Our crews carry pilot lines, radios and sampling kits to sites without a road, flown by a pilot who watches live video. We run and repair these aircraft ourselves, and broken arms and bent rotors are our main cost.

We need a first-person-view quadcopter on four 10-inch propellers.

1. Carry a 4 kg payload on top, together with our six-cell 22.2 V pack of about 1.2 kg. The pack has an XT90 plug, good for 90 A. Full thrust on that supply must be at least 1.2 times the take-off weight.
2. Fit our crates: 650 x 650 mm over the turning propellers, and 180 mm high without pack and payload.
3. Weigh at most 1.2 kg without pack and payload.
4. Take the equipment and the spares that we stock:
   - control boards for M3 screws on a 30.5 mm square;
   - video transmitter with M2 holes on a 25.5 mm square;
   - 19 mm camera with M2 side screws;
   - SMA video antenna, 150 mm long;
   - 900 MHz receiver with a 165 mm dipole;
   - motors with four M3 holes on a 19 mm circle.
5. Let the pilot set the camera by hand from level to 40 degrees up.
6. Let a crew change any arm on site with hand keys and no soldering. A damaged rotor must come off with its motor still on the arm.
7. Fly in dry weather from -10 to 35 °C, and survive landings of 3 g on hard, flat ground at full weight.
8. Cost no more than 300 euros to make, without the pack, at 2,000 aircraft a year.

The maker is a light-engineering shop that routes sheet, turns metal, moulds plastics and assembles boards. Its routers have no extraction for conductive dust, and it has no press or oven for laying up composites.

## Design

**What 6.2 kg asks of four rotors**

I allow 1.0 kg for the aircraft, so with pack and payload it takes off at 6.2 kg, or 61 N. Each rotor hovers at 15 N. The ideal hover power is 61^1.5 / √(2 × 1.225 × 0.203 m²) = 676 W. At an assumed 54 % overall efficiency the pack gives about 1,250 W, or 56 A.

The plug sets the ceiling. Thrust goes with power to the two thirds, so 90 A lifts 61 × (90/56)^⅔, a little over 80 N. One rotor alone can reach 33 N while it corrects attitude, and I size each arm for that. A 3 g landing puts about 180 N on the feet and 153 N of pack and payload on the deck.

**Where the motors stand**

The crate would allow a motor square of 650 - 254 = 396 mm. Its arms would stand out 216 mm from the frame's edge and bend 2.5 times as far as those I choose. A square just over 254 mm would leave no room between the discs.

I take 314 mm. The swept size is 568 mm, and a 60 mm lane stays open for the pack and the rear antenna, which both pass through the propellers' plane.

**A frame that comes apart at the arms**

One routed X would be the lightest frame, but a broken arm would scrap it and it nests badly on a sheet. Tubes in clamps need more pieces and labour. I use four flat arms between a 3 mm main plate and a 3 mm clamp plate.

Three M3 screws cross each root. The root is forked round the innermost one, so that screw is only slackened. The frame is longer than it is wide, which makes left and right roots differ, but a flat arm turned over serves the other diagonal. One shape covers all four corners.

**The sheet, and what it costs in stiffness**

Carbon laminate is the natural sheet, but the shop can't extract its dust and it strains the price. Glass-epoxy is stiffer than phenolic, but heavier and hard on cutters. I choose phenolic laminate for the arms, the plates and the camera's cheeks.

- **Strength:** an arm is 15 x 7 mm. At the outer bolt hole 11.8 mm of width is left, and 33 N × 163 mm gives 56 MPa. That leaves a 100 MPa grade a factor of 1.8 for the hole's notch effect and fatigue, which isn't shown to suffice: drilled arms must pass repeated bending, or be widened there.
- **Stiffness:** with E taken as 7.5 GPa and 158 mm free, the motor rises 33 × 158³ / (3 × 7,500 × 429) = 13 mm at full thrust. With about 0.15 kg at its end, the arm swings at some 20 Hz. That is low for a flight controller, and it is this design's main risk.

The same outlines can be cut from carbon by a subcontractor if flight tests demand it.

**Direct drive and a bell that lifts off**

A gearbox would allow a smaller motor but adds wear and repairs. Each propeller sits directly on a 900 rpm/V outrunner. The torque constant is 60 / (2π × 900) = 0.0106 N m/A.

| | Needed | Available |
|---|---|---|
| Hover, 15 N | 0.26 N m | 0.42 N m at 40 A |
| Full thrust, 33 N | 0.56 N m | 0.64 N m at 60 A, briefly |

The wound stator, magnets and bearings are bought; the shop turns base, cap, ring and shaft. The 6061 base holds two 5 x 11 x 5 bearings. The shaft slides through them, and one M3 screw under the lower bearing takes the propeller's pull. A 9 mm hole in the arm gives a key access to that screw, so the rotor comes off with the motor in place.

The 7075 cap is pressed into a mild-steel ring with at least 0.03 mm of interference. From 20 °C down to -10 °C the aluminium shrinks 0.012 mm more than the steel, so the joint stays tight. Retaining compound backs it up.

**Power and heat in the middle**

The speed controller and flight controller stack on four M3 screws at 30.5 mm, in soft grommets. A finned extrusion under the low-side transistors is clamped by the same screws. I estimate 11 W of loss in the loaded hover and 0.55 W/K of cooling at 15 m/s, a rise of 20 K. Hovering in still air at 35 °C isn't covered: that temperature must be measured, and the heat sink enlarged if need be.

The flight controller holds the pack's current to 90 A from a shunt signal. A 1,000 µF can lies behind the stack.

**Pack, camera and antennas**

The pack and payload lie on rubber pads on a 2 mm top plate, held by two 20 mm straps. Eight standoffs, 25 mm long, carry the plate. If one 73.5 mm bay takes half the landing load at its middle, the stress is (76.5 × 73.5 / 4) / (40 × 2² / 6) = 53 MPa. Beside the battery socket 13.4 mm of width is left, and the same load at the pads' rear end gives 69 MPa there, so the plate needs a load test or more thickness.

The camera turns on two M2 screws that squeeze soft inserts against its sides. Friction holds the angle and the inserts damp vibration, with no clamp or lever.

The video antenna's tip stands 158 mm from the face of its mount, so upright it would reach 39 + 158 = 197 mm. Leaned back 45 degrees, it ends at 155 mm. Its mount is a TPU moulding over the two rear standoffs, which also houses the receiver and clips the dipole.

**Shapes that suit the tools**

- **Routing:** the arm's notches have 1.7 mm radii and its fork is 3.6 mm wide, so a 3 mm cutter does both. The slots for the cheeks have round ends.
- **Moulding:** at 4,000 propellers of each hand a year, moulds pay. The glass-filled nylon hub has 1.5 degrees of draft, and the blades end in a 0.4 mm edge. The TPU mount has walls of mostly 2 mm and is hollow from below.
- **Extrusion:** the heat sink and the wire covers are sawn from length.

**Wires, assembly and repair**

Three leads run along each arm under a taped cover that is open below, then over the main plate to the speed controller. The battery leads, each in a braided sleeve, arch over the transmitter with enough slack to lift the top plate 30 mm and swing it aside.

Assembly starts with the main plate, arms, clamp plate and feet. Standoffs, motors, heat sink and boards follow, then transmitter, camera, tail mount and top plate. The propellers go on last.

To change an arm, a crew peels off the cover, removes the four motor screws and two frame bolts, slackens the stack screw and slides the arm out. The motor stays on its leads. The spare arm gets a new stick-on rubber foot, on whichever face lies below.

**Check against the brief**

1. **Payload and thrust:** missed for bulky payloads. Thrust is about 1.3 times take-off weight by estimate; to be tested with the largest kit over the discs. The margin for wind and climbing is thin. The straps are 320 and 330 mm long, so a bulky payload needs longer ones. They must be supplied, at a length still to be worked out from the largest kit.
2. **Size:** met, at 568 x 568 x 155 mm of 650 x 650 x 180 mm.
3. **Mass:** about 1.0 kg by estimate; to be confirmed by weighing.
4. **Stocked equipment:** met: 30.5 and 25.5 mm squares, a 19 mm motor circle, 22 mm between the cheeks for camera and inserts, and a tail for receiver and antennas.
5. **Camera:** to be tested. It tilts from -35 to 45 degrees, so level and 40 are both met, with 5 degrees over for tolerances. An axis 0.5 mm lower would put 40 right at the stop. What remains to be tested is its hold in flight.
6. **Repair:** met: hex keys undo an arm's seven screws and the rotor's one, and no lead is unsoldered.
7. **Weather and landing:** loaded flight is missed until further cans share the ripple, as set out below, and a hover in still air at 35 °C is yet to be measured; the landing is open until the feet are higher and tested. Feet at the outer bolts alone would stand just 80 x 86 mm apart, so a loaded aircraft could rock onto its arms, and an arm bears at best 33 × 100 / 56 = 59 N at its motor. Rubber feet therefore stand under the arms too, on a 141 mm square and level with the cup washers on the outer bolts. With the load centred between the straps, the weight lies about 42 mm inside the rear rubber feet instead of 11 mm. A level landing goes mostly through the cup washers, which hold the frame up when rubber and arms give. Even if one rubber foot takes all 180 N, 180 N × 41 mm gives 77 MPa at the arm's bolt hole, before the notch effect, and the arm gives 180 × 41³ / (3 × 7,500 × 429) = 1.3 mm. The stack screws' heads clear flat ground by only 1 mm, and the dipole's flexible tips by 0.8 mm. A landing with sideways speed may still rock the aircraft. One that is tilted along an arm by more than about 2 degrees meets the ground with a motor's screws first, as these lie 5.35 mm up and 126 mm beyond the rubber foot. A third of the 180 N there would overload the arm. The feet must therefore be higher, by an amount to be settled with the crews; the crate leaves 25 mm. The landing tests must cover both sideways and tilted landings. The top plate may sag 76.5 × 73.5³ / (48 × 7,500 × 26.7) = 3 mm, and the rear strap, 0.65 mm above the battery leads, then presses on them. They have 34.3 - 28.8 = 5.5 mm of air above the transmitter to give way, and their braided sleeves guard them from chafing.
8. **Cost:** not costed; a priced parts list must be held against the 300 euros before release. Phenolic sheet, the single arm shape and the moulded propellers serve it.

Other weak spots: the arms' flexibility must be cleared in flight before any payload goes up. In the loaded hover the can probably exceeds its ripple rating and relies on the airstream. It could burst, so further cans must share the ripple; how many has to be worked out for still air, and where they lie, as the red battery lead runs low over the free side of the deck. There is no fuse, so the current limit depends on the flight controller and must be proved on the bench. Motors and boards are open to the weather. The middle between the straps lies 34 mm behind the rotors' centre; a load centred there makes each rear rotor hover at about 18 N instead of 15 N, so crews should set the load as far forward as the straps allow.

The model that follows has none of the longer straps, further cans and higher feet yet. All three hold up its release.

design.py (build123d, millimetres) builds the pieces and their assembly, and ends with product, the parts list, where each made piece names the folder of its shop programs. Its other words: bodies: what moves as one, the first standing still; joins: how the copies of a body hold; joints: a tree, each at 0 in the pose drawn; holds_by: the pair that keeps a setting, or hand, or load; stops: copies that meet at the end of a range; cables: drawn only; order: each copy with the way it comes from, and how far; show: about six seconds of the product at work; in_place: wound, tied or threaded where it sits; carries: the load of its use; yearly: how many are made in a year; spec: the ratings, loads, sizes and flows of such a product; drives: what moves each axis; tools: tool points with their payload; balances: it walks, flies, swims or balances; tolerances: datums, sizes and fits that matter, by piece. Part 1 of 2:

FILE: design.py
"""10-inch FPV quadcopter. The nose is at -x, the left side at -y, and the feet stand on z = 0."""

import functools
import math

from build123d import *


# ---------------------------------------------------------------- layout
MOTOR_XY = 157  # the motors stand on a 314 square
MOTOR_U = MOTOR_XY * math.sqrt(2)  # u runs out along an arm, v across it
CORNERS = [(1, 1), (-1, 1), (-1, -1), (1, -1)]
ROTORS = ["rear right", "front right", "front left", "rear left"]
SPINS = [-1, 1, -1, 1]  # 1 is anticlockwise from above
PROP_ANGLES = [160, 141.5, 215.5, 324.5]

FOOT_H, PLATE_T, ARM_T, STANDOFF_L, TOP_T = 4, 3, 7, 25, 2
Z_CLAMP = FOOT_H
Z_ARM = Z_CLAMP + PLATE_T
Z_MAIN = Z_ARM + ARM_T
Z_DECK = Z_MAIN + PLATE_T
Z_TOP = Z_DECK + STANDOFF_L
Z_ROOF = Z_TOP + TOP_T

# ---------------------------------------------------------------- phenolic frame
M3_CLEAR, M2_CLEAR = 3.2, 2.2
PRESS_NUT_HOLE, PRESS_NUT_D, PRESS_NUT_H = 4.2, 5.6, 1.5  # standard broaching nut for laminate, M2.5 and M3
CORNER_R, SLOT_W = 2, 2.4
STACK_PITCH = 30.5  # standard flight stack pattern
VTX_PITCH, VTX_X, NOSE_BAY_X = 25.5, 64.5, -66  # standard transmitter pattern, in both bays
OUTER_BOLT = (40, 43)
NOSE_POST, MID_POST, TAIL_POST = (-101, 18), (34.5, 20), (108, 18)
TAIL_END = 112

ARM_W, ARM_SEAM = 15, 0.1
ARM_ROOT = [(0, 6), (6, 0), (34, 0), (40, 16)]  # x, y of the rear right arm's root
ARM_WAIST = [(6, 30.5), (0, 30.5)]
ARM_FLARE_U = (56, 52)  # where the root has narrowed to the beam: toward the body, toward the waist
# From the motor's axis: a notched pad, two cheeks that guard the bell, and a blunt nose
ARM_PAD = [(-13.5, 7.5), (-10.2, 10.7), (-7, 11.1), (-5, 13), (2.6, 13), (4.2, 11.4), (10.2, 10), (12, 11.1), (19.2, 7.8), (20.4, 5.2), (24.4, 3.6)]
ARM_NOTCH_R, ARM_FACET_R = 1.7, 0.3  # the cutter rounds the notches
ARM_FORK_W = 3.6  # the root slides off the slackened stack screw
ARM_RELIEF_D = 9  # under the shaft screw
TIP_HOLE_U, TIP_HOLE_D = 21, 2
MOTOR_PCD = 19  # standard motor pattern, four M3

WING = [(42, 19), (44, 30), (46.5, 36), (47.5, 42.5), (41, 49.5), (36, 46.5), (30, 41.5), (6, 30.5)]
MAIN_NOSE = [(-54, 18.5), (-55, 16.5), (-78, 16.5), (-79.5, 18), (-83, 18), (-84.5, 16.5), (-91, 16.5), (-98, 23.5), (-104, 23.5), (-113, 17)]
MAIN_TAIL = [(TAIL_END, 22), (80, 22), (75, 16.5), (54, 16.5), (50, 19)]
MAIN_SLOT = [(-80, 5.5), (-77.5, 4), (-52, 4), (-48, 5.5)]
CLAMP_EDGE = [(38, 12), (42, 19), (44.5, 30), (47, 36), (49, 43), (41.5, 51), (35, 48.5), (31, 44.5), (10, 34.5)]
CLAMP_WINDOW_D = 12

TOP_EDGE = [(TAIL_END, 22), (88, 22), (85, 20), (43, 20), (38, 24.5), (-54, 24.5), (-61, 19), (-94, 19), (-98, 22.5), (-103.5, 22.5), (-106.5, 19), (-106.5, 11), (-103, 7)]
TOP_SLOT = [(-84, 5), (-82, 3.7), (-66, 3.7)]
TOP_VENT = [(-40, 7), (-34, 4.5), (-29, 4.5), (-25, 7.5), (-29, 10.5), (-34, 10.5)]
TOP_VENT_MIRROR_X = -2.5  # the rear pair of vents mirrors the front pair
TOP_EYE_X, TOP_EYE_D = 48, 5
VENT_R = 1.3

CHEEK_T, CHEEK_Y, TAB_PLAY, TAB_RELIEF_R = 2.5, 11, 0.2, 1.2
TAB_BITE = 0.7  # a tab's corners reach into the round ends of its slot
TOP_TAB, LOW_TAB = (-95, -88), (-106, -98)
CHEEK_FRONT = [(-106, Z_TOP), (-110, 41.5), (-117.5, 40), (-123.5, 26), (-117, 22), (-114, Z_DECK)]
CHEEK_BACK = [(-92, Z_DECK), (-95, 22), (-95, 29), (-93, 34), (-88, 38), (-84, 39.5), (-84, Z_TOP)]
CHEEK_WINDOWS = [[(-121, 26.5), (-116.5, 24.5), (-116.5, 36)]]
CHEEK_EYES = [(-111.5, 20.5, 4.5), (-113.5, 38.2, 4)]  # x, z, length
CAMERA_AT, CAMERA_TILT, CAMERA_RANGE = (-108.5, 30), 15, (-35, 45)  # from stop to stop; it flies at 0 to 40
INSERT_EDGE = [(-6, -4.5), (-3, -6.3), (1, -4.5), (4.2, 0), (1, 4.5), (-3, 6.3), (-6, 4.5)]  # from the camera's axis
INSERT_FLANGE, INSERT_LIP, INSERT_PROUD, INSERT_SQUEEZE = 1.5, 1, 0.5, 0.25
INSERT_SPARE_HOLES, INSERT_SPARE_D = [(-3.3, -2.7), (-3.3, 2.7)], 1.8

STANDOFF_D, STANDOFF_THREAD = 5, 9
FOOT_D, FOOT_CHAMFER, FOOT_RECESS_D, FOOT_RECESS_H = 13, 1.5, 6.5, 2.5
LANDING_U, LANDING_D, LANDING_H = 100, 14, Z_ARM  # rubber feet under the arms, level with the cup washers

COVER_U, COVER_L, COVER_W, COVER_H, COVER_WALL, COVER_BEVEL = 70, 120, 13, 5.4, 1, 1.5
COVER_OPENING = 9  # open below, so that it drops over the three leads
SLEEVE_U, SLEEVE_L, SLEEVE_W, SLEEVE_H, SLEEVE_WALL = 191, 12, 10.4, 5, 0.5

PAD_T, PAD_R = 2, 1
FRONT_PAD = [(-27, 11), (-24, 10.5), (-20, 12), (14, 12), (18, 10.5), (21, 11), (21, 20), (16, 24), (-22, 24), (-27, 20)]
REAR_PAD = [(36, 9), (40, 5), (45, 5), (50, 7), (72, 7), (77, 5), (82, 5), (86, 9), (86, 14), (81, 19), (41, 19), (36, 14)]
STRAP_W, STRAP_T, STRAP_TOP, BUCKLE_Z, BUCKLE_SPAN, BUCKLE_WIRE = 20, 1.5, 100, 66, 7, 1.8
SEAM_INSET, SEAM_W, SEAM_DEPTH = 2.5, 0.6, 0.3
FRONT_STRAP, REAR_STRAP = (-3, 24.7, 66), (71, 20.2, 49)  # x, inner half width, z of the free end

# ---------------------------------------------------------------- 3115 motor, z from the arm's top face
BASE_D, BASE_LUG_H, BASE_SCALLOP_R, BASE_SCALLOP_AT = 24.6, 6, 4.5, 12.2
BASE_NECK_D, TUBE_D, TUBE_TOP, BASE_WAIST_D = 15, 13.46, 24.5, 9.5
BEARING_ID, BEARING_OD, BEARING_W, LOW_BEARING_Z = 5, 11, 5, 3  # 685ZZ
BEARING_SEAT_D, SHIELD_BORE, INNER_RING_D = 10.99, 7.3, 6.9
STATOR_D, STATOR_BORE, STATOR_YOKE_D, STATOR_Z, STATOR_H, TEETH = 31, 13.5, 17.6, 10.5, 15, 12
TOOTH_W, COIL_W, COIL_R, COIL_END = 2.2, 4.6, (9.2, 14.2), 2
BELL_D, RING_BORE, RING_Z, RING_TOP = 37.8, 34.6, 8, 27.5
POLES, MAGNET_T, MAGNET_ARC, GLUE_LINE = 14, 1.5, 21, 0.02
SPIGOT_Z, SPIGOT_D, SPIGOT_BORE = STATOR_Z + STATOR_H, RING_BORE + 0.08, 32  # pressed into the ring; the magnets stop against its end
COMB_D, COMB_W, COMB_L = 34.4, 1.2, 3  # its teeth space the magnets, and lead the cap into the ring
CAP_UNDER, CAP_HUB_D, CAP_FLOOR, SEAT_Z, SEAT_D, CAP_BORE = 26.4, 11, 28.1, 32, 14, 5.5
CAP_CROWN = [(BELL_D / 2, 28.2), (17.8, 28.9), (16, 29.6), (8, 31.3)]
SERRATIONS, SERRATION_FROM, SERRATION_W, SERRATION_DEPTH = 10, 4.6, 1, 0.3  # they key the propeller's hub
SPOKE_PAIRS, SPOKE_W, SPOKE_SPREAD, WINDOW_R = 5, 1.6, 19, (8, 15.8)
SHAFT_Z, COLLAR_D, SHAFT_THREAD_Z, SHAFT_TOP, SHAFT_TAP = 2.2, 6.8, 40, 50, 7
FLANGE_D, FLANGE_Z = 9.6, 24.9  # the propeller nut clamps the cap square on this flange
JOURNAL_D, PROP_SEAT_D = 4.995, 4.98  # the journal slides through its bearings, so that the bell lifts off
CAP_SEAT_D, CAP_SEAT_LEAD = 5.53, 0.3  # pressed into the cap, which holds it while the lock nut is run on
SHIM_D, SHIM_T = 7, 0.75  # picked for each motor in steps of 0.05, for 0.05 of end play at most

# ---------------------------------------------------------------- 10 x 5 propeller, z from the hub's underside
BLADES, HUB_D, HUB_H, HUB_DRAFT = 3, 18, 10, 1.5
HUB_BORE, HUB_LAND, HUB_LEAD, HUB_MOUTH_D = 5, 5, 0.3, 5.3  # standard 5 mm bore: a land centres it on the plain seat, and it clears the thread
HUB_POCKET_D, HUB_POCKET_AT, HUB_POCKET_H = 2.8, 5.6, 7.5
TRAILING_EDGE, BACK_SHARE = 0.4, 0.85  # the back takes this share of the thickness, which cambers the blade
AEROFOIL = [(0.01, 0.21), (0.04, 0.4), (0.1, 0.6), (0.2, 0.81), (0.4, 1), (0.6, 0.85), (0.8, 0.48), (1, 0)]  # shares of chord and thickness, from the round nose
# radius, trailing edge (across, z), leading edge (across, z), thickness
BLADE = [(6, -4.2, 2.0, 4.2, 7.4, 3.8), (16, -7.4, 1.2, 7.4, 8.7, 3.6), (26, -8.9, 0.9, 8.6, 9.2, 3.2), (36, -9.6, 1.0, 9.3, 9.3, 2.9),
         (48, -8.7, 1.5, 10.1, 9.2, 2.6), (60, -7.6, 2.2, 10.7, 8.8, 2.3), (72, -6.5, 2.8, 11.0, 8.3, 2.1), (84, -5.5, 3.3, 11.0, 7.6, 1.9),
         (96, -4.5, 3.7, 10.3, 6.9, 1.7), (107, -3.6, 4.0, 9.0, 6.2, 1.5), (116, -2.8, 4.2, 7.4, 5.7, 1.3), (122, -2.3, 4.3, 5.8, 5.3, 1.2),
         (127, -1.8, 4.4, 1.8, 4.9, 1.0)]

# ---------------------------------------------------------------- electronics
BOARD_T, BOARD_HOLE, BOARD_R = 1.6, 4, 3
GROMMET_D, GROMMET_SHORT, GROMMET_LONG = 6.2, 1.5, 2.5  # the long flanges meet between the boards
FC_SIZE, ESC_SIZE = (37, 37), (41, 48)
ESC_TAB, ESC_TONGUE = (25.5, 11), (-24, 10)  # for the battery's pads and for the harness socket
# The heat sink stands on the press nuts, and the stack's nuts draw the speed controller down on it
SINK_L, SINK_W, SINK_H, SINK_BASE, SINK_RAIL = 36.5, 39.2, 4, 1.1, 3
SINK_FINS, SINK_FIN_T, SINK_FIN_PITCH, THERMAL_PAD_T = 8, 1, 3.2, 0.5
Z_SINK = Z_DECK + PRESS_NUT_H + SINK_RAIL  # its flat face
Z_ESC = Z_SINK + GROMMET_SHORT
Z_FC = Z_ESC + BOARD_T + 2 * GROMMET_LONG
Z_STACK_NUT = Z_FC + BOARD_T + GROMMET_SHORT
PHASE_X, PHASE_Y, PHASE_HOLE = (2.3, 6.9, 11.5), 22, 1.6
BATTERY_PAD, BATTERY_HOLE = (22, 7.4), 4
BRIDGES, MOSFET_SIZE = [(2.9, 16), (8.7, 16), (14.5, 8.4)], (5, 6, 1)  # the three half bridges of a corner
# The can lies on the deck behind the stack, swung to the right, and its legs reach over the board's edge
CAPACITOR_AT, CAPACITOR_SWING, CAPACITOR_D, CAPACITOR_L, CAPACITOR_PITCH, CAPACITOR_HOLE = (23, 0), 20, 10, 20, 5, 1
CAPACITOR_REACH, CAPACITOR_LEG_D, CAPACITOR_SINKS = 6, 0.7, 0.3  # from its holes to the can; it sinks into its tape
# JST-SH sockets: x, y on the board, turn, ways
ESC_SOCKET, FC_SOCKET, CAMERA_SOCKET = (-20.7, -3.5, -90, 8), (-15.1, -3.5, -90, 8), (-15.1, 6.5, -90, 3)
VTX_SOCKET, RX_SOCKET = (15.1, -3.5, 90, 6), (15.1, 6.5, 90, 4)  # no plug fits another outlet
PLUG_REACH, SOCKET_H = 4.2, 2.9
USB_X, BOOT_X = 4, -7

# The transmitter, z from its underside: base, radio board, shield with four corner posts, and the upper board with its sockets
VTX_SIDE, VTX_SPACER, VTX_BASE_T, VTX_BOARD_T, VTX_LUG, VTX_BAR = 29.5, 2, 2.4, 1, 4, 16.5
VTX_POST, VTX_POST_TOP, VTX_SHIELD, VTX_SHIELD_TOP, VTX_STEP = 5.6, 9, 24, 5.2, (11, 28, 7.6)
VTX_UPPER, VTX_STUD_PITCH, VTX_STUD_D, VTX_STUD_TOP = (15.6, 26), 19, 3, 13.5
VTX_USB, VTX_USB_X, VTX_PLUG, VTX_PLUG_X = (9, 7, 3.2), -2.3, (4.8, 4.3, 2.9), 5.2
Z_VTX = Z_DECK + VTX_SPACER
Z_VTX_PARTS = Z_VTX + VTX_STEP[2] + VTX_BOARD_T
RX_SIZE, RX_X, TAPE_T = (10, 18, 3), 117.5, 1

# Standard XT90E-M panel connector, whose flange is part of its body
SOCKET_X, XT90_FLANGE, XT90_SCREW_Y, XT90_SEAT = 96.5, (15, 42, 3.5), 16.25, 2
XT90_SIZE, XT90_MOUTH, XT90_WINDOW = (10.6, 21.2, 18), (8.6, 18.6, 11), (11.6, 22.2)
XT90_PITCH, XT90_PIN_D, XT90_CUP_D, XT90_CUP_L = 11, 4.5, 6, 7
Z_XT90 = Z_ROOF + XT90_FLANGE[2] - XT90_SIZE[2]

# ---------------------------------------------------------------- tail, in the aircraft's x and z
TAIL_FRONT, TAIL_WALL, TAIL_COVE, TAIL_EDGE_R = TAIL_END + 0.3, 2, 1.2, 1
TAIL_DRAFT, CORE_DRAFT = 1, 0.5  # across, for the mould's halves, and upward, for its core
TAIL_SLEEVE_D, TAIL_SLEEVE_BORE, TAIL_WEB = 8.4, 5.5, (15, 19)  # the web joins sleeve and box, from this y and z
# Plans are halves (x, y, corner radius), side views (x, z, corner radius). The skirt runs down round the leg and ends in the dipole's clip.
BOX_PLAN = [(TAIL_END, 19.5, 0), (119.5, 19.5, 4), (124.5, 11.3, 6), (125.5, 4, 8)]
LEG_PLAN, LEG_TOP = [*BOX_PLAN[:2], (124.5, 11.3, 3), (136.8, 11.3, 3.5), (137.2, 3, 20)], 35
SKIRT_PLAN = [(TAIL_END, 21, 0), (122, 21, 8), (134.5, 12.7, 8), (143, 12.7, 0)]
SKIRT_TOP = [(TAIL_END, 24.5, 0), (123.5, 24.5, 6), (142, 6.5, 0)]
SKIRT_HEM = [(TAIL_FRONT, 18.5), (118.5, 14.8), (120.3, 16.4), (138.3, 2.6), (141.2, 8)]
# The rooms are open below
BOX_ROOM = [(TAIL_END, 14.5, 0), (114.5, 17.5, 1.5), (118.3, 17.5, 2), (122.5, 10.7, 4), (123.5, 4, 2)]
LEG_ROOM, LEG_ROOM_TOP = [(TAIL_END, 9.3, 0), (132.3, 9.3, 2), (135.2, 5.5, 2)], 32.5
SKIRT_ROOM = [(TAIL_END, 14, 0), (115.5, 19, 1.5), (121.3, 19, 6), (132, 11.8, 1), (132, 8, 0)]
SMA_AT, SMA_LEAN, SMA_D, SMA_HOLE, SMA_AF, SMA_WALL, SMA_BOSS_D, SMA_BOSS_L = (134.5, 39), 45, 6.35, 6.6, 8, 3.5, 12.5, 14  # SMA, 1/4-36
SMA_POCKET_AF, JACK_HEX_L = 8.2, 2  # half a hexagon keeps the jack from turning
SMA_WASHER_D, SMA_WASHER_T = 10, 0.5
SPARE_TUBE_AT, SPARE_TUBE_SPLAY = (11.5, 0.5, -1), 35  # the mouth, from the face of the antenna's boss
SPARE_TUBE_D, SPARE_TUBE_L, SPARE_TUBE_BORE, SPARE_TUBE_DEPTH = 8.4, 9, 5, 3  # the bores are short, to strip off their pins
DIPOLE_AT, DIPOLE_SPAN, DIPOLE_BODY_D, DIPOLE_DROOP, DIPOLE_SWEEP = (137, 6.8), 165, 2.8, 4, 4
CLIP_W, CLIP_GAP, CLIP_GAP_TOP = 2 * SKIRT_PLAN[-1][1], 13, 13.5  # two ears, with the dipole's lead between them
DIPOLE_GRIP, CLIP_SLIT, CLIP_TURN = 0.1, 2.1, 25  # the dipole snaps in from below
ANTENNA_L, ANTENNA_STEM_D, ANTENNA_CAP_D, ANTENNA_CAP_L = 158, 4, 14.5, 15

UP = (Align.CENTER, Align.CENTER, Align.MIN)
DOWN = (Align.CENTER, Align.CENTER, Align.MAX)


# ---------------------------------------------------------------- helpers
def both_sides(half):
    """A closed outline from its half at +y."""
    return [*half, *[(x, -y) for x, y in reversed(half)]]


def pair(x, y):
    return [(x, y), (x, -y)]


def four(x, y, at=0):
    return [(at + i * x, j * y) for i, j in CORNERS]


def along_arm(x, y):
    """u, v of a point on the rear right arm."""
    return (x + y) / math.sqrt(2), (y - x) / math.sqrt(2)


def outline(points, radius=0):
    """A face with these corners, rounded."""
    area = sum(a[0] * b[1] - b[0] * a[1] for a, b in zip(points, [*points[1:], points[0]]))
    with BuildSketch() as face:
        Polygon(*(points if area > 0 else points[::-1]), align=None)
        if radius:
            fillet(face.vertices(), radius)
    return face.sketch


def rounded(corners):
    """A face from corners (x, y, radius)."""
    with BuildSketch() as face:
        add(outline([corner[:2] for corner in corners]))
        for x, y, radius in corners:
            if radius:
                fillet(face.vertices().sort_by_distance((x, y, 0))[0], radius)
    return face.sketch


def rounded_plan(half):
    """The same from its half at +y."""
    return rounded([*half, *[(x, -y, r) for x, y, r in reversed(half)]])


def lathe_section(points):
    """The half section (radius, z) of a round piece."""
    return Plane.XZ * outline(points)


def cranked_slot(points):
    """A slot of SLOT_W along a line of straights."""
    with BuildSketch() as slot:
        with BuildLine():
            FilletPolyline(*points, radius=SLOT_W)
            offset(amount=SLOT_W / 2)
        make_face()
    return slot.sketch


def tab_slots(tab):
    with BuildSketch() as slots:
        with Locations(*pair(sum(tab) / 2, CHEEK_Y + CHEEK_T / 2)):
            SlotCenterToCenter(tab[1] - tab[0] - TAB_BITE, CHEEK_T + TAB_PLAY)
    return slots.sketch


def flipped(points):
    return [(x, -y) for x, y in points]


STACK_HOLES = four(STACK_PITCH / 2, STACK_PITCH / 2)
END_POSTS = pair(*NOSE_POST) + pair(*TAIL_POST)
POSTS = four(*MID_POST) + END_POSTS
MOTOR_HOLES = four(*[MOTOR_PCD / 2 * math.cos(math.radians(45))] * 2)
VTX_HOLES = four(VTX_PITCH / 2, VTX_PITCH / 2, VTX_X)
MOSFETS = [place for bridge in BRIDGES for place in four(*bridge)]


# ---------------------------------------------------------------- frame
def make_arm():
    """Lies along +x. Turned over, it serves the other diagonal."""
    root = [along_arm(x + ARM_SEAM / 2 * (x == 0), y + ARM_SEAM / 2 * (y == 0)) for x, y in ARM_ROOT + ARM_WAIST]
    half = [(u, v, ARM_NOTCH_R if (u - a[0]) * (b[1] - v) > (v - a[1]) * (b[0] - u) else ARM_FACET_R)
            for a, (u, v), b in zip([(-MOTOR_U, ARM_W / 2), *ARM_PAD], ARM_PAD, [*ARM_PAD[1:], *flipped(ARM_PAD[-1:])])]
    pad = [*[(MOTOR_U + u, -v, r) for u, v, r in half], *[(MOTOR_U + u, v, r) for u, v, r in reversed(half)]]
    inward, outward = [*root[:4], (ARM_FLARE_U[0], -ARM_W / 2)], [(ARM_FLARE_U[1], ARM_W / 2), root[4]]
    with BuildPart() as arm:
        with BuildSketch():
            add(rounded([*[(*p, CORNER_R) for p in inward], *pad, *[(*p, CORNER_R) for p in outward], (*root[5], 0)]))
            SlotCenterPoint((0, 0), along_arm(*STACK_HOLES[0]), ARM_FORK_W, mode=Mode.SUBTRACT)
        extrude(amount=ARM_T)
        with Locations(*[along_arm(*p) for p in (MID_POST, OUTER_BOLT)]):
            Hole(M3_CLEAR / 2)
        with Locations((MOTOR_U, 0)):
            Hole(ARM_RELIEF_D / 2)
            with Locations(*MOTOR_HOLES):
                Hole(M3_CLEAR / 2)
            with Locations((TIP_HOLE_U, 0)):
                Hole(TIP_HOLE_D / 2)
    return arm.part


def make_clamp_plate():
    with BuildPart() as plate:
        extrude(outline(both_sides(CLAMP_EDGE + [(-x, y) for x, y in reversed(CLAMP_EDGE)]), 2 * CORNER_R), PLATE_T)
        with Locations(*STACK_HOLES, *four(*MID_POST), *four(*OUTER_BOLT)):
            Hole(M3_CLEAR / 2)
        Hole(CLAMP_WINDOW_D / 2)
    return plate.part


def make_main_plate():
    half = MAIN_TAIL + WING + [(-x, y) for x, y in reversed(WING)] + MAIN_NOSE
    with BuildPart() as plate:
        with BuildSketch():
            add(outline(both_sides(half), VENT_R))
            add([cranked_slot(MAIN_SLOT), cranked_slot(flipped(MAIN_SLOT)), tab_slots(LOW_TAB)], mode=Mode.SUBTRACT)
        extrude(amount=PLATE_T)
        with Locations(*POSTS):
            Hole(M3_CLEAR / 2)
        with Locations(*STACK_HOLES, *four(*OUTER_BOLT)):
            Hole(PRESS_NUT_HOLE / 2)
        with Locations(*VTX_HOLES, *four(VTX_PITCH / 2, VTX_PITCH / 2, NOSE_BAY_X)):
            Hole(M2_CLEAR / 2)
    return plate.part


def make_top_plate():
    rear_vent = [(2 * TOP_VENT_MIRROR_X - x, y) for x, y in TOP_VENT]
    with BuildPart() as plate:
        with BuildSketch():
            add(outline(both_sides(TOP_EDGE), CORNER_R))
            add([cranked_slot(TOP_SLOT), cranked_slot(flipped(TOP_SLOT)), tab_slots(TOP_TAB)], mode=Mode.SUBTRACT)
            add([outline(v, VENT_R) for v in (TOP_VENT, flipped(TOP_VENT), rear_vent, flipped(rear_vent))], mode=Mode.SUBTRACT)
            with Locations((SOCKET_X, 0)):
                RectangleRounded(*XT90_WINDOW, VENT_R, mode=Mode.SUBTRACT)
        extrude(amount=TOP_T)
        with Locations(*POSTS):
            Hole(M3_CLEAR / 2)
        with Locations(*pair(SOCKET_X, XT90_SCREW_Y)):
            Hole(PRESS_NUT_HOLE / 2)
        with Locations((TOP_EYE_X, 0)):
            Hole(TOP_EYE_D / 2)
    return plate.part


def make_camera_cheek():
    """Lies flat, with the camera's axis at its origin."""
    low, high = Z_MAIN + TAB_PLAY, Z_ROOF - TAB_PLAY
    tabs = [[(LOW_TAB[0], Z_DECK), (LOW_TAB[0], low), (LOW_TAB[1], low), (LOW_TAB[1], Z_DECK)],
            [(TOP_TAB[1], Z_TOP), (TOP_TAB[1], high), (TOP_TAB[0], high), (TOP_TAB[0], Z_TOP)]]
    here = lambda points: [(x - CAMERA_AT[0], z - CAMERA_AT[1]) for x, z in points]
    with BuildPart() as cheek:
        with BuildSketch():
            add(outline(here(CHEEK_FRONT + CHEEK_BACK), VENT_R))
            add([outline(here(tab)) for tab in tabs])
            reliefs = [(x + side * TAB_RELIEF_R, z) for tab, z in ((LOW_TAB, Z_DECK), (TOP_TAB, Z_TOP)) for x, side in zip(tab, (-1, 1))]
            with Locations(*here(reliefs)):
                Circle(TAB_RELIEF_R, mode=Mode.SUBTRACT)
            add([outline(INSERT_EDGE, CORNER_R), *[outline(here(w), VENT_R) for w in CHEEK_WINDOWS]], mode=Mode.SUBTRACT)
            for x, z, length in CHEEK_EYES:
                with Locations(*here([(x, z)])):
                    SlotOverall(length, 1.8, mode=Mode.SUBTRACT)
        extrude(amount=CHEEK_T)
    return cheek.part


def make_camera_insert():
    """A soft plug for the cheek's window; the cheek's inner face is z = 0."""
    with BuildPart() as insert:
        extrude(outline(INSERT_EDGE, CORNER_R), CHEEK_T + INSERT_PROUD)
        with BuildSketch():
            add(outline(INSERT_EDGE, CORNER_R))
            offset(amount=INSERT_LIP)
        extrude(amount=-INSERT_FLANGE - INSERT_SQUEEZE)
        Hole(M2_CLEAR / 2)
        with Locations(*INSERT_SPARE_HOLES):
            Hole(INSERT_SPARE_D / 2)
    return insert.part


def make_standoff():
    with BuildPart() as standoff:
        Cylinder(STANDOFF_D / 2, STANDOFF_L, align=UP)
        chamfer(standoff.edges().filter_by(GeomType.CIRCLE), 0.2)
        Hole(2.5 / 2)
        with Locations((0, 0, 0), (0, 0, STANDOFF_L - STANDOFF_THREAD)):
            Cylinder(3 / 2, STANDOFF_THREAD, align=UP, mode=Mode.SUBTRACT)
    return standoff.part


def make_foot():
    """A cup washer that spreads the outer bolt's load and takes the landing."""
    with BuildPart() as foot:
        Cylinder(FOOT_D / 2, FOOT_H, align=UP)
        chamfer(foot.edges().sort_by(Axis.Z)[0], FOOT_CHAMFER)
        Hole(M3_CLEAR / 2)
        Cylinder(FOOT_RECESS_D / 2, FOOT_RECESS_H, align=UP, mode=Mode.SUBTRACT)
    return foot.part


def cover_section():
    """The cover's outline (v, z): a bevelled channel on two feet that are turned inward."""
    def skin(inset):
        half, top, bevel = COVER_W / 2 - inset, COVER_H - inset, COVER_BEVEL - 0.6 * inset
        return [(half - bevel, top), (half, top - bevel), (half, inset), (COVER_OPENING / 2, inset)]
    half = skin(0) + skin(COVER_WALL)[::-1]
    return half + [(-v, z) for v, z in reversed(half)]


def make_wire_cover():
    with BuildPart() as cover:
        with BuildSketch(Plane.YZ):
            add(outline(cover_section()))
        extrude(amount=COVER_L)
    return cover.part


def make_front_pad():
    with BuildPart() as pad:
        extrude(outline(FRONT_PAD, PAD_R), PAD_T)
    return pad.part


def make_rear_pad():
    with BuildPart() as pad:
        extrude(outline(REAR_PAD, PAD_R), PAD_T)
    return pad.part


def sma_plane():
    """z runs out along the video antenna from the face of its boss."""
    lean = math.radians(SMA_LEAN)
    return Plane((SMA_AT[0], 0, SMA_AT[1]), x_dir=(0, 1, 0), z_dir=(math.cos(lean), 0, math.sin(lean)))


def spare_tube_planes():
    """z runs out from the mouth of each spare antenna tube."""
    across, up, out = SPARE_TUBE_AT
    return [Plane(sma_plane().location * Location((side * across, up, out), (0, side * SPARE_TUBE_SPLAY, 0))) for side in (1, -1)]


def under_skirt(depth):
    """All that lies so far under the skirt's top."""
    with BuildPart() as block:
        with BuildSketch(Plane.XZ):
            add(rounded([*[(x - depth / 2 * (x > TAIL_END), z - depth, r) for x, z, r in SKIRT_TOP], (SKIRT_TOP[-1][0], 0, 0), (TAIL_END, 0, 0)]))
        extrude(amount=SKIRT_PLAN[0][1] + 1, both=True)
    return block.part


@functools.cache
def tail_skin():
    """The tail mount before it is hollowed: box, leg and skirt blended into one, with the antenna's boss and the spare tubes."""
    with BuildPart() as skirt:
        extrude(rounded_plan(SKIRT_PLAN), Z_ROOF)
        add(under_skirt(0), mode=Mode.INTERSECT)
    with BuildPart() as skin:
        extrude(rounded_plan(LEG_PLAN), LEG_TOP)
        add(skirt.part)
        fillet([e for e in skin.edges(Select.NEW) if e.center().X > TAIL_FRONT and e.center().Z > 1], TAIL_COVE)
        extrude(rounded_plan(BOX_PLAN), Z_ROOF + 1)
        with BuildSketch(Plane.XZ):
            add(outline([*SKIRT_HEM, (SKIRT_HEM[-1][0], Z_ROOF), (TAIL_FRONT, Z_ROOF)]))
        extrude(amount=SKIRT_PLAN[0][1] + 1, both=True, taper=TAIL_DRAFT, mode=Mode.INTERSECT)
        fillet([e for e in skin.edges() if e.center().Z > Z_ROOF - 1 and e.center().X > TAIL_FRONT + 1 and abs(e.center().Y) > 0.1], TAIL_EDGE_R)
        with Locations(sma_plane()):
            Cylinder(SMA_BOSS_D / 2, SMA_BOSS_L, align=DOWN)
        with Locations(*spare_tube_planes()):
            Cylinder(SPARE_TUBE_D / 2, SPARE_TUBE_L, align=DOWN)
    return skin.part


def drafted_room(half, top):
    """A room with this plan at its top, which widens down to the floor."""
    grow = top * math.tan(math.radians(CORE_DRAFT))
    with BuildPart() as room:
        loft([Pos(0, 0, top) * rounded_plan(half), rounded_plan([(x + grow * (x > TAIL_END), y + grow, r) for x, y, r in half])])
    return room.part


@functools.cache
def tail_rooms():
    """All that is hollow from below: box, leg and skirt, the jack's seat, the gap between the clip's ears and the sleeves' bores."""
    seat, lean = sma_plane().offset(-SMA_WALL), math.tan(math.radians(CORE_DRAFT))
    nose, heel = (seat.origin + v for v in (-seat.y_dir * SMA_POCKET_AF / 2, -seat.z_dir * SMA_BOSS_L))
    with BuildPart() as rooms:
        add(drafted_room(SKIRT_ROOM, SKIRT_TOP[0][1]))
        add(under_skirt(TAIL_WALL), mode=Mode.INTERSECT)
        add(drafted_room(BOX_ROOM, Z_ROOF - TAIL_WALL))
        add(drafted_room(LEG_ROOM, LEG_ROOM_TOP))
        add(drafted_room([(LEG_ROOM[1][0], CLIP_GAP / 2, 0), (SKIRT_PLAN[-1][0], CLIP_GAP / 2, 0)], CLIP_GAP_TOP))
        with BuildSketch(seat):
            pocket = RegularPolygon(SMA_POCKET_AF / 2, 6, major_radius=False)
        extrude(amount=-SMA_BOSS_L)
        with BuildSketch(Plane.XZ):
            add(outline([(seat.origin.X, seat.origin.Z), (nose.X, nose.Z), (nose.X, heel.Z), (heel.X, heel.Z)]))
        extrude(amount=pocket.radius, both=True)
        with Locations(*[(x, y, Z_DECK) for x, y in pair(*TAIL_POST)]):
            Cone(TAIL_SLEEVE_BORE / 2, TAIL_SLEEVE_BORE / 2 - STANDOFF_L * lean, STANDOFF_L, align=UP)
    return rooms.part


@functools.cache
def make_tail_mount():
    """Sleeves for the rear standoffs, a box for the receiver and a leg for both antennas."""
    with BuildPart() as mount:
        add(tail_skin())
        with Locations(*[(x, y, Z_DECK) for x, y in pair(*TAIL_POST)]):
            Cylinder(TAIL_SLEEVE_D / 2, STANDOFF_L, align=UP)
        with Locations(*[(x, y, TAIL_WEB[1]) for x, y in pair(TAIL_END - 0.5, (TAIL_WEB[0] + BOX_PLAN[0][1]) / 2)]):
            Box(4, BOX_PLAN[0][1] - TAIL_WEB[0], Z_TOP - TAIL_WEB[1], align=UP)
        add(tail_rooms(), mode=Mode.SUBTRACT)
        with Locations(sma_plane()):
            Cylinder(SMA_HOLE / 2, SMA_WALL, align=DOWN, mode=Mode.SUBTRACT)
        with Locations(*spare_tube_planes()):
            Cylinder(SPARE_TUBE_BORE / 2, SPARE_TUBE_DEPTH, align=DOWN, mode=Mode.SUBTRACT)
        with BuildSketch(Plane.XZ):
            with Locations(DIPOLE_AT):
                Circle((DIPOLE_BODY_D - DIPOLE_GRIP) / 2)
                Rectangle(CLIP_SLIT, 2 * DIPOLE_BODY_D, rotation=-CLIP_TURN, align=(Align.CENTER, Align.MAX))
        extrude(amount=CLIP_W, both=True, mode=Mode.SUBTRACT)
    return mount.part


# ---------------------------------------------------------------- motor
def make_motor_base():
    """Four tapped lugs, and a tube that carries the bearings inside and the stator outside."""
    seat, low, high = BEARING_SEAT_D / 2, LOW_BEARING_Z + BEARING_W, TUBE_TOP - BEARING_W
    section = [(seat + 0.3, 0), (BASE_D / 2 - 0.3, 0), (BASE_D / 2, 0.3), (BASE_D / 2, BASE_LUG_H), (BASE_NECK_D / 2, BASE_LUG_H), (BASE_NECK_D / 2, STATOR_Z),
               (TUBE_D / 2, STATOR_Z), (TUBE_D / 2, TUBE_TOP - 0.3), (TUBE_D / 2 - 0.3, TUBE_TOP), (seat + 0.3, TUBE_TOP), (seat, TUBE_TOP - 0.3), (seat, high),
               (BASE_WAIST_D / 2, high), (BASE_WAIST_D / 2, low), (seat, low), (seat, 0.3)]
    with BuildPart() as base:
        revolve(lathe_section(section), Axis.Z)
        with PolarLocations(BASE_SCALLOP_AT, 4):
            Cylinder(BASE_SCALLOP_R, BASE_LUG_H, align=UP, mode=Mode.SUBTRACT)
        with Locations(*MOTOR_HOLES):
            Cylinder(3 / 2, BASE_LUG_H, align=UP, mode=Mode.SUBTRACT)
    return base.part


def make_flux_ring():
    """The cap is pressed into its top; the magnets slide in from below."""
    outer, bore = BELL_D / 2, RING_BORE / 2
    section = [(bore + 0.3, RING_Z), (outer - 0.5, RING_Z), (outer, RING_Z + 0.5), (outer, RING_TOP), (bore + 0.3, RING_TOP), (bore, RING_TOP - 0.3), (bore, RING_Z + 0.3)]
    with BuildPart() as ring:
        revolve(lathe_section(section), Axis.Z)
    return ring.part


def cap_windows():
    """The openings between the bell's V spokes."""
    with BuildSketch() as windows:
        Circle(WINDOW_R[1])
        Circle(WINDOW_R[0], mode=Mode.SUBTRACT)
        with PolarLocations(0, SPOKE_PAIRS):
            for side in (1, -1):
                root, tip = Vector(WINDOW_R[0] - 1.5, 0), Vector(WINDOW_R[1] + 1, 0).rotate(Axis.Z, side * SPOKE_SPREAD)
                SlotCenterPoint((root + tip) / 2, tip, SPOKE_W, mode=Mode.SUBTRACT)
        fillet(windows.vertices(), 1.2)
    return windows.sketch


def make_bell_cap():
    spigot, comb, bore, low = SPIGOT_D / 2, COMB_D / 2, CAP_BORE / 2, SPIGOT_Z - COMB_L
    section = [(SPIGOT_BORE / 2, low), (comb - 0.3, low), (comb, low + 0.3), (comb, SPIGOT_Z), (spigot, SPIGOT_Z + 0.4), (spigot, RING_TOP), (BELL_D / 2, RING_TOP), *CAP_CROWN, (SEAT_D / 2, SEAT_Z),
               (bore, SEAT_Z), (bore, CAP_UNDER + 0.3), (bore + 0.3, CAP_UNDER), (CAP_HUB_D / 2, CAP_UNDER), (CAP_HUB_D / 2, CAP_FLOOR), (SPIGOT_BORE / 2, CAP_FLOOR)]
    with BuildPart() as cap:
        revolve(lathe_section(section), Axis.Z)
        with BuildSketch(Plane.XY.offset(low)):
            Circle(BELL_D / 2)
            with PolarLocations(comb, POLES):
                Rectangle(COMB_D - SPIGOT_BORE + 1, COMB_W, mode=Mode.SUBTRACT)
        extrude(amount=COMB_L, mode=Mode.SUBTRACT)
        extrude(cap_windows(), SEAT_Z, mode=Mode.SUBTRACT)
        with BuildSketch(Plane.XY.offset(SEAT_Z)):
            with PolarLocations(SEAT_D / 2, SERRATIONS):
                SlotCenterToCenter(SEAT_D - 2 * SERRATION_FROM, SERRATION_W)
        extrude(amount=-SERRATION_DEPTH, mode=Mode.SUBTRACT)
    return cap.part


def make_motor_shaft():
    """Journal, collar for the upper bearing, flange and seat for the cap, seat for the propeller and M5; tapped M3 below."""
    journal, cap, prop = JOURNAL_D / 2, CAP_SEAT_D / 2, PROP_SEAT_D / 2
    section = [(1.5, SHAFT_Z), (journal - 0.3, SHAFT_Z), (journal, SHAFT_Z + 0.3), (journal, TUBE_TOP), (COLLAR_D / 2, TUBE_TOP), (COLLAR_D / 2, FLANGE_Z),
               (FLANGE_D / 2, FLANGE_Z), (FLANGE_D / 2, CAP_UNDER), (cap, CAP_UNDER), (cap, SEAT_Z - CAP_SEAT_LEAD), (prop, SEAT_Z), (prop, SHAFT_TOP - 0.5), (prop - 0.5, SHAFT_TOP), (0, SHAFT_TOP),
               (0, SHAFT_Z + SHAFT_TAP + 2.45), (1.25, SHAFT_Z + SHAFT_TAP + 2), (1.25, SHAFT_Z + SHAFT_TAP), (1.5, SHAFT_Z + SHAFT_TAP)]
    with BuildPart() as shaft:
        revolve(lathe_section(section), Axis.Z)
    return shaft.part


def make_magnet():
    outer = RING_BORE / 2 - GLUE_LINE
    with BuildPart() as magnet:
        revolve(lathe_section([(outer - MAGNET_T, STATOR_Z), (outer, STATOR_Z), (outer, STATOR_Z + STATOR_H), (outer - MAGNET_T, STATOR_Z + STATOR_H)]), Axis.Z, MAGNET_ARC)
    return magnet.part


@functools.cache
def make_stator():
    with BuildPart() as core:
        with BuildSketch(Plane.XY.offset(STATOR_Z)):
            Circle(STATOR_D / 2)
            Circle(COIL_R[1] + 0.3, mode=Mode.SUBTRACT)
            with PolarLocations(STATOR_D / 2, TEETH, 180 / TEETH):
                Rectangle(4, 1.6, mode=Mode.SUBTRACT)
            with PolarLocations((STATOR_YOKE_D + STATOR_D) / 4 - 0.5, TEETH):
                Rectangle((STATOR_D - STATOR_YOKE_D) / 2, TOOTH_W)
            Circle(STATOR_YOKE_D / 2)
            Circle(STATOR_BORE / 2, mode=Mode.SUBTRACT)
        extrude(amount=STATOR_H)
    return core.part


def make_winding():
    """Twelve coils, and the ring of links under them from which the three leads leave."""
    with BuildPart() as coil:
        with BuildSketch(Plane.YZ.offset(COIL_R[0])):
            with Locations((0, STATOR_Z + STATOR_H / 2)):
                RectangleRounded(COIL_W, STATOR_H + 2 * COIL_END, 1.8)
                Rectangle(TOOTH_W, STATOR_H, mode=Mode.SUBTRACT)
        extrude(amount=COIL_R[1] - COIL_R[0])
    with BuildPart() as winding:
        with PolarLocations(0, TEETH):
            add(coil.part)
        revolve(lathe_section([(10, STATOR_Z - 3), (13, STATOR_Z - 3), (13, STATOR_Z - 1.5), (10, STATOR_Z - 1.5)]), Axis.Z)
    return winding.part


def make_lead_sleeve():
    with BuildPart() as sleeve:
        with BuildSketch(Plane.YZ):
            with Locations((0, SLEEVE_H / 2)):
                RectangleRounded(SLEEVE_W, SLEEVE_H, 1.8)
                RectangleRounded(SLEEVE_W - 2 * SLEEVE_WALL, SLEEVE_H - 2 * SLEEVE_WALL, 1.8 - SLEEVE_WALL, mode=Mode.SUBTRACT)
        extrude(amount=SLEEVE_L)
    return sleeve.part


# ---------------------------------------------------------------- propellers
def blade_section(r, tail_y, tail_z, nose_y, nose_z, thick):
    """A cambered aerofoil across the blade at radius r: one curve from the trailing edge over the back, round the nose and along the face."""
    def skin(share):
        return [Vector(r, nose_y + (tail_y - nose_y) * s, nose_z + (tail_z - nose_z) * s + share * swell * (thick - 0.3 * TRAILING_EDGE) + math.copysign(s * TRAILING_EDGE / 2, share)) for s, swell in AEROFOIL]
    back, face = skin(BACK_SHARE), skin(BACK_SHARE - 1)
    steps = [math.sqrt(s) for s, _ in AEROFOIL]
    curve = Edge.make_spline([*back[::-1], Vector(r, nose_y, nose_z), *face], parameters=[*[1 - s for s in steps[::-1]], 1, *[1 + s for s in steps]])
    return Face(Wire([curve, Edge.make_line(face[-1], back[-1])]))


@functools.cache
def make_propeller_ccw():
    lean = math.tan(math.radians(HUB_DRAFT))
    with BuildPart() as blade:
        loft([blade_section(*row) for row in BLADE])
    with BuildPart() as propeller:
        Cone(HUB_D / 2, HUB_D / 2 - HUB_H * lean, HUB_H, align=UP)
        with PolarLocations(0, BLADES):
            add(blade.part)
        bore = [(0, 0), (HUB_BORE / 2 + HUB_LEAD, 0), (HUB_BORE / 2, HUB_LEAD), (HUB_BORE / 2, HUB_LEAD + HUB_LAND), (HUB_MOUTH_D / 2, HUB_H), (0, HUB_H)]
        revolve(lathe_section(bore), Axis.Z, mode=Mode.SUBTRACT)
        with PolarLocations(HUB_POCKET_AT, 2 * BLADES):
            Cone(HUB_POCKET_D / 2, HUB_POCKET_D / 2 - HUB_POCKET_H * lean, HUB_POCKET_H, align=UP, mode=Mode.SUBTRACT)
    return propeller.part


def make_propeller_cw():
    with BuildPart() as propeller:
        add(mirror(make_propeller_ccw(), Plane.XZ, mode=Mode.PRIVATE))
    return propeller.part


# ---------------------------------------------------------------- boards
def bare_board(half, holes=()):
    with BuildPart() as board:
        extrude(rounded_plan(half), BOARD_T)
        for d, places in [(BOARD_HOLE, STACK_HOLES), *holes]:
            with Locations(*places):
                Hole(d / 2)
    return board.part


def on_capacitor():
    """Between its legs, on the board's top; x runs along the can."""
    return Location((*CAPACITOR_AT, Z_ESC + BOARD_T), (0, 0, CAPACITOR_SWING))


def capacitor_holes():
    """Plus, then minus."""
    return [tuple((on_capacitor() * Pos(0, side * CAPACITOR_PITCH / 2)).position)[:2] for side in (-1, 1)]


def make_speed_controller():
    (x, y), (rear, tab), (front, tongue) = (size / 2 for size in ESC_SIZE), ESC_TAB, ESC_TONGUE
    half = [(rear, tab, 1.5), (x, tab, 1), (x, y, BOARD_R), (-x, y, BOARD_R), (-x, tongue, 1), (front, tongue, 1.5)]
    return bare_board(half, [(PHASE_HOLE, [p for x in PHASE_X for p in four(x, PHASE_Y)]), (BATTERY_HOLE, pair(*BATTERY_PAD)), (CAPACITOR_HOLE, capacitor_holes())])


def sink_section():
    """The extrusion (y, z) under its flat face: a rail for two stack screws at each side, fins between the rails and one outside each."""
    flanks = [k * SINK_FIN_PITCH + (SINK_FIN_PITCH + side * SINK_FIN_T) / 2 for k in range(SINK_FINS // 2) for side in (-1, 1)] + [SINK_W / 2 - SINK_FIN_T, SINK_W / 2]
    depths = [SINK_BASE, SINK_H] * (SINK_FINS // 2) + [SINK_RAIL, SINK_H, 0]
    half = [(round(y, 2), -depth) for k, y in enumerate(flanks) for depth in depths[k:k + 2]]
    return half + [(-y, z) for y, z in reversed(half)]


def make_heat_sink():
    """Lies under the twelve low-side MOSFETs. Its channels run fore and aft, open at both ends to the airstream."""
    with BuildPart() as sink:
        with BuildSketch(Plane.YZ):
            add(outline(sink_section()))
        extrude(amount=SINK_L / 2, both=True)
        with Locations(*STACK_HOLES):
            Hole(M3_CLEAR / 2)
    return sink.part


def make_flight_controller():
    return bare_board([(side * FC_SIZE[0] / 2, FC_SIZE[1] / 2, BOARD_R) for side in (1, -1)])


# ---------------------------------------------------------------- bought parts
def make_landing_foot():
    """A self-adhesive rubber foot; the arm's underside is z = 0."""
    with BuildPart() as foot:
        Cone(LANDING_D / 2 - 1, LANDING_D / 2, LANDING_H, align=DOWN)
    return foot.part


def make_ring(bore, outside, height):
    with BuildPart() as ring:
        Cylinder(outside / 2, height, align=UP)
        Hole(bore / 2)
    return ring.part


def make_screw(d, length, button):
    """ISO 7380 button head or ISO 4762 cap head."""
    head_d, head_h, key = {(3, True): (5.7, 1.65, 2), (2.5, True): (4.7, 1.4, 1.5), (3, False): (5.5, 3, 2.5), (2, False): (3.8, 2, 1.5)}[d, button]
    r = head_d / 2
    head = [(r, 0.25), (0.9 * r, 0.4 * head_h), (0.68 * r, 0.78 * head_h), (0.42 * r, head_h)] if button else [(r, 0.9 * head_h), (r - 0.1 * head_h, head_h)]
    with BuildPart() as screw:
        revolve(lathe_section([(0, -length), (0.38 * d, -length), (d / 2, 0.12 * d - length), (d / 2, 0), (r, 0), *head, (0, head_h)]), Axis.Z)
        with BuildSketch(Plane.XY.offset(head_h)):
            RegularPolygon(key / 2, 6, major_radius=False)
        extrude(amount=-0.55 * head_h, mode=Mode.SUBTRACT)
    return screw.part


def make_nut(d, flats, height, collar=0, flange=0):
    """A hexagon nut, with a collar for the nylon insert and a flange if given."""
    with BuildPart() as nut:
        with BuildSketch():
            RegularPolygon(flats / 2, 6, major_radius=False)
        extrude(amount=height)
        if collar:
            with Locations((0, 0, height)):
                Cone(0.47 * flats, 0.4 * flats, collar, align=UP)
        if flange:
            revolve(lathe_section([(0, 0), (flange / 2, 0), (flange / 2, 0.8), (flats / 2, 1.7), (0, 1.7)]), Axis.Z)
        Hole(d / 2)
    return nut.part


def make_press_nut(d):
    with BuildPart() as nut:
        Cylinder(PRESS_NUT_D / 2, PRESS_NUT_H, align=UP)
        Cylinder(PRESS_NUT_HOLE / 2, PRESS_NUT_H, align=DOWN)  # the knurl, which cuts 0.2 into the hole's wall, is left off
        Hole(d / 2)
    return nut.part


def make_grommet():
    """The board's face at the short flange is z = 0."""
    r, neck, low, high = GROMMET_D / 2, BOARD_HOLE / 2, -GROMMET_SHORT, BOARD_T + GROMMET_LONG
    with BuildPart() as grommet:
        revolve(lathe_section([(1.55, low), (r - 0.6, low), (r, low + 0.6), (r, 0), (neck, 0), (neck, BOARD_T), (r, BOARD_T), (r, high - 0.6), (r - 0.6, high), (1.55, high)]), Axis.Z)
    return grommet.part

def make_socket(ways):
    """A JST-SH side-entry socket with its keyed plug, which faces -y."""
    with BuildPart() as socket:
        with Locations((0, -0.45, 0)):
            Box(ways + 2, 4.25, SOCKET_H, align=UP)
        with Locations((0, 1 - PLUG_REACH, 0.4)):
            Box(ways + 1, 2, SOCKET_H - 0.8, align=UP)
    return socket.part


def make_capacitor():
    """Lies along +x, with its legs bent down through the board, whose top is z = 0."""
    axis = Z_DECK + TAPE_T - CAPACITOR_SINKS + CAPACITOR_D / 2 - Z_ESC - BOARD_T
    with BuildPart() as can:
        with Locations(Plane.YZ.offset(CAPACITOR_REACH)):
            with Locations((0, axis)):
                Cylinder(CAPACITOR_D / 2, CAPACITOR_L, align=UP)
        fillet(can.edges().filter_by(GeomType.CIRCLE), 0.6)
        for y in (CAPACITOR_PITCH / 2, -CAPACITOR_PITCH / 2):
            with BuildLine():
                FilletPolyline(*[(x, y, z) for x, z in ((0, -BOARD_T - 0.8), (0, 1), (CAPACITOR_REACH - 2.2, 1), (CAPACITOR_REACH - 0.8, axis), (CAPACITOR_REACH + 1, axis))], radius=0.6)
            with BuildSketch(Plane((0, y, -BOARD_T - 0.8))):
                Circle(CAPACITOR_LEG_D / 2)
            sweep()
    return can.part


def make_battery_socket():
    """The XT90's body and screw flange, with a keyed mouth; the flange's underside is z = 0."""
    top = XT90_FLANGE[2]
    with BuildPart() as socket:
        with BuildSketch():
            RectangleRounded(*XT90_FLANGE[:2], CORNER_R)
        extrude(amount=top, taper=3)
        with BuildSketch():
            RectangleRounded(*XT90_SIZE[:2], 1)
        extrude(amount=top - XT90_SIZE[2])
        chamfer(socket.edges().group_by(Axis.Z)[0], 0.5)
        with BuildSketch(Plane.XY.offset(top)):
            mouth = Rectangle(*XT90_MOUTH[:2])
            chamfer(mouth.vertices().group_by(Axis.Y)[-1], 2.4)  # the key, at the minus pin
        extrude(amount=-XT90_MOUTH[2], mode=Mode.SUBTRACT)
        with Locations(*pair(0, XT90_PITCH / 2)):
            Hole(XT90_PIN_D / 2)
        with Locations(*[(x, y, top) for x, y in pair(0, XT90_SCREW_Y)]):
            CounterBoreHole(2.8 / 2, 5.4 / 2, top - XT90_SEAT)
    return socket.part


def make_socket_pin():
    with BuildPart() as pin:
        Cylinder(XT90_PIN_D / 2, XT90_SIZE[2] - 0.8, align=UP)
        fillet(pin.edges().sort_by(Axis.Z)[-1], 1)
        Cylinder(XT90_CUP_D / 2, XT90_CUP_L, align=DOWN)
    return pin.part


def make_camera():
    """19 mm micro camera that looks along -x, with its tilt axis at the origin."""
    with BuildPart() as camera:
        with BuildSketch(Plane.XZ):
            add(outline(both_sides([(2, 9.5), (7, 9.5), (13, 5.5)]), 0.8))
            with Locations((0.75, 0)):
                SlotOverall(7.5, 6)
        extrude(amount=19 / 2, both=True)
        with Locations(Plane.YZ):
            with Locations((0, 0, 2)):
                Cylinder(6, 8, align=DOWN)
            with Locations((0, 0, -5)):
                Cylinder(7, 8, align=DOWN)
            with Locations((0, 0, -13)):
                Cone(6, 4.5, 1, align=UP, mode=Mode.SUBTRACT)
        with Locations(Plane.XZ.offset(7.25), Plane.XZ.offset(-7.25)):
            Cylinder(1, 4.5, mode=Mode.SUBTRACT)
    return camera.part


def transmitter_screw_holes():
    with GridLocations(VTX_PITCH, VTX_PITCH, 2, 2):
        Hole(M2_CLEAR / 2)


def make_transmitter_base():
    """A plate with a round lug at each corner and a bar along each side."""
    with BuildPart() as base:
        with BuildSketch():
            Rectangle(VTX_PITCH, VTX_PITCH)
            RectangleRounded(VTX_BAR, VTX_SIDE, 1)
            RectangleRounded(VTX_SIDE, VTX_BAR, 1)
            with GridLocations(VTX_PITCH, VTX_PITCH, 2, 2):
                Circle(VTX_LUG / 2)
        extrude(amount=VTX_BASE_T)
        transmitter_screw_holes()
    return base.part


def make_transmitter_board():
    with BuildPart() as board:
        with BuildSketch(Plane.XY.offset(VTX_BASE_T)):
            RectangleRounded(VTX_SIDE - 0.5, VTX_SIDE - 0.5, VTX_LUG / 2)
        extrude(amount=VTX_BOARD_T)
        transmitter_screw_holes()
    return board.part


def make_transmitter_shield():
    """A low lid with a raised middle, and at each corner a tall post with a stud."""
    foot, post = VTX_BASE_T + VTX_BOARD_T, VTX_SIDE - VTX_POST
    with BuildPart() as shield:
        with BuildSketch(Plane.XY.offset(foot)):
            RectangleRounded(VTX_SHIELD, VTX_SHIELD, 1)
        extrude(amount=VTX_SHIELD_TOP - foot)
        with BuildSketch(Plane.XY.offset(VTX_SHIELD_TOP)):
            RectangleRounded(*VTX_STEP[:2], 1)
        extrude(amount=VTX_STEP[2] - VTX_SHIELD_TOP)
        with BuildSketch(Plane.XY.offset(foot)):
            with GridLocations(post, post, 2, 2):
                RectangleRounded(VTX_POST, VTX_POST, VTX_LUG / 2)
        extrude(amount=VTX_POST_TOP - foot)
        with Locations((0, 0, foot)):
            with GridLocations(VTX_STUD_PITCH, VTX_STUD_PITCH, 2, 2):
                Cylinder(VTX_STUD_D / 2, VTX_STUD_TOP - foot, align=UP)
        chamfer(shield.edges().group_by(Axis.Z)[-1], 0.4)
        transmitter_screw_holes()
    return shield.part


def make_transmitter_upper_board():
    """It lies between the posts, and carries the processor."""
    with BuildPart() as board:
        with BuildSketch(Plane.XY.offset(VTX_STEP[2])):
            RectangleRounded(*VTX_UPPER, 1)
            RectangleRounded(*VTX_UPPER[::-1], 1)
        extrude(amount=VTX_BOARD_T)
        with Locations((0, 2, VTX_STEP[2] + VTX_BOARD_T)):
            Box(10, 10, 1.2, align=UP)
    return board.part


def make_transmitter_usb():
    """The USB-C socket for set-up, which faces -y."""
    with BuildPart() as socket:
        with BuildSketch(Plane.XZ):
            with Locations((0, VTX_USB[2] / 2)):
                RectangleRounded(VTX_USB[0], VTX_USB[2], 1.3)
        extrude(amount=-VTX_USB[1])
        with BuildSketch(Plane.XZ):
            with Locations((0, VTX_USB[2] / 2)):
                RectangleRounded(VTX_USB[0] - 0.6, VTX_USB[2] - 0.6, 1)
                Rectangle(6.7, 0.7, mode=Mode.SUBTRACT)
        extrude(amount=1 - VTX_USB[1], mode=Mode.SUBTRACT)
    return socket.part


def make_block(size):
    with BuildPart() as block:
        Box(*size, align=DOWN)
    return block.part


def make_sma_jack():
    """Bulkhead jack on the pigtail; the outer face of the wall is z = 0."""
    with BuildPart() as jack:
        with BuildSketch(Plane.XY.offset(-SMA_WALL)):
            RegularPolygon(SMA_AF / 2, 6, major_radius=False)
        extrude(amount=-JACK_HEX_L)
        with Locations((0, 0, -SMA_WALL)):
            Cylinder(SMA_D / 2, 12, align=UP)
            Cylinder(2.2, 9, align=DOWN)
    return jack.part


def make_antenna_plug():
    with BuildPart() as plug:
        with BuildSketch(Plane.XY.offset(5)):
            RegularPolygon(SMA_AF / 2, 6, major_radius=False)
        extrude(amount=8)
        with Locations((0, 0, 13)):
            Cylinder(3.4, 2.5, align=UP)
        Cylinder(SMA_D / 2, 12 - SMA_WALL, align=UP, mode=Mode.SUBTRACT)
    return plug.part


def make_video_antenna():
    stem, cap, neck = ANTENNA_STEM_D / 2, ANTENNA_CAP_D / 2, ANTENNA_L - ANTENNA_CAP_L
    with BuildPart() as antenna:
        revolve(lathe_section([(0, 15.5), (3, 15.5), (3, 24), (2.6, 25), (2.6, 31), (stem, 33), (stem, neck - 4), (3, neck - 3), (3, neck), (cap - 1.5, neck + 0.5), (cap, neck + 2),
                               (cap, ANTENNA_L - 1), (cap - 1, ANTENNA_L), (0, ANTENNA_L)]), Axis.Z)
    return antenna.part


def make_control_antenna():
    """A stiff middle along y, and two whips that droop and trail."""
    middle, whip = CLIP_W / 2, (DIPOLE_SPAN - CLIP_W) / 2
    trail, droop = (math.tan(math.radians(angle)) for angle in (DIPOLE_SWEEP, DIPOLE_DROOP))
    with BuildPart() as arm:
        revolve(lathe_section([(0, -1), (1.1, -1), (0.6, 2), (0.6, whip - 12), (1.1, whip - 11), (1.1, whip), (0, whip)]), Axis.Z)
    with BuildPart() as dipole:
        Cylinder(DIPOLE_BODY_D / 2, 2 * middle, rotation=(90, 0, 0))
        with Locations(*[Plane((0, side * middle, 0), z_dir=(trail, side, -droop)) for side in (1, -1)]):
            add(arm.part)
    return dipole.part


def strap_loop(half, grow):
    """The face inside the strap (y, z), grown by so much."""
    middle = STRAP_TOP - 2 * STRAP_T - half
    with BuildSketch() as face:
        with Locations((0, middle)):
            Circle(half + grow)
            Rectangle(2 * (half + grow), middle - Z_TOP + grow, align=(Align.CENTER, Align.MAX))
        if grow:
            fillet(face.vertices().group_by(Axis.Y)[0], grow)
    return face.sketch
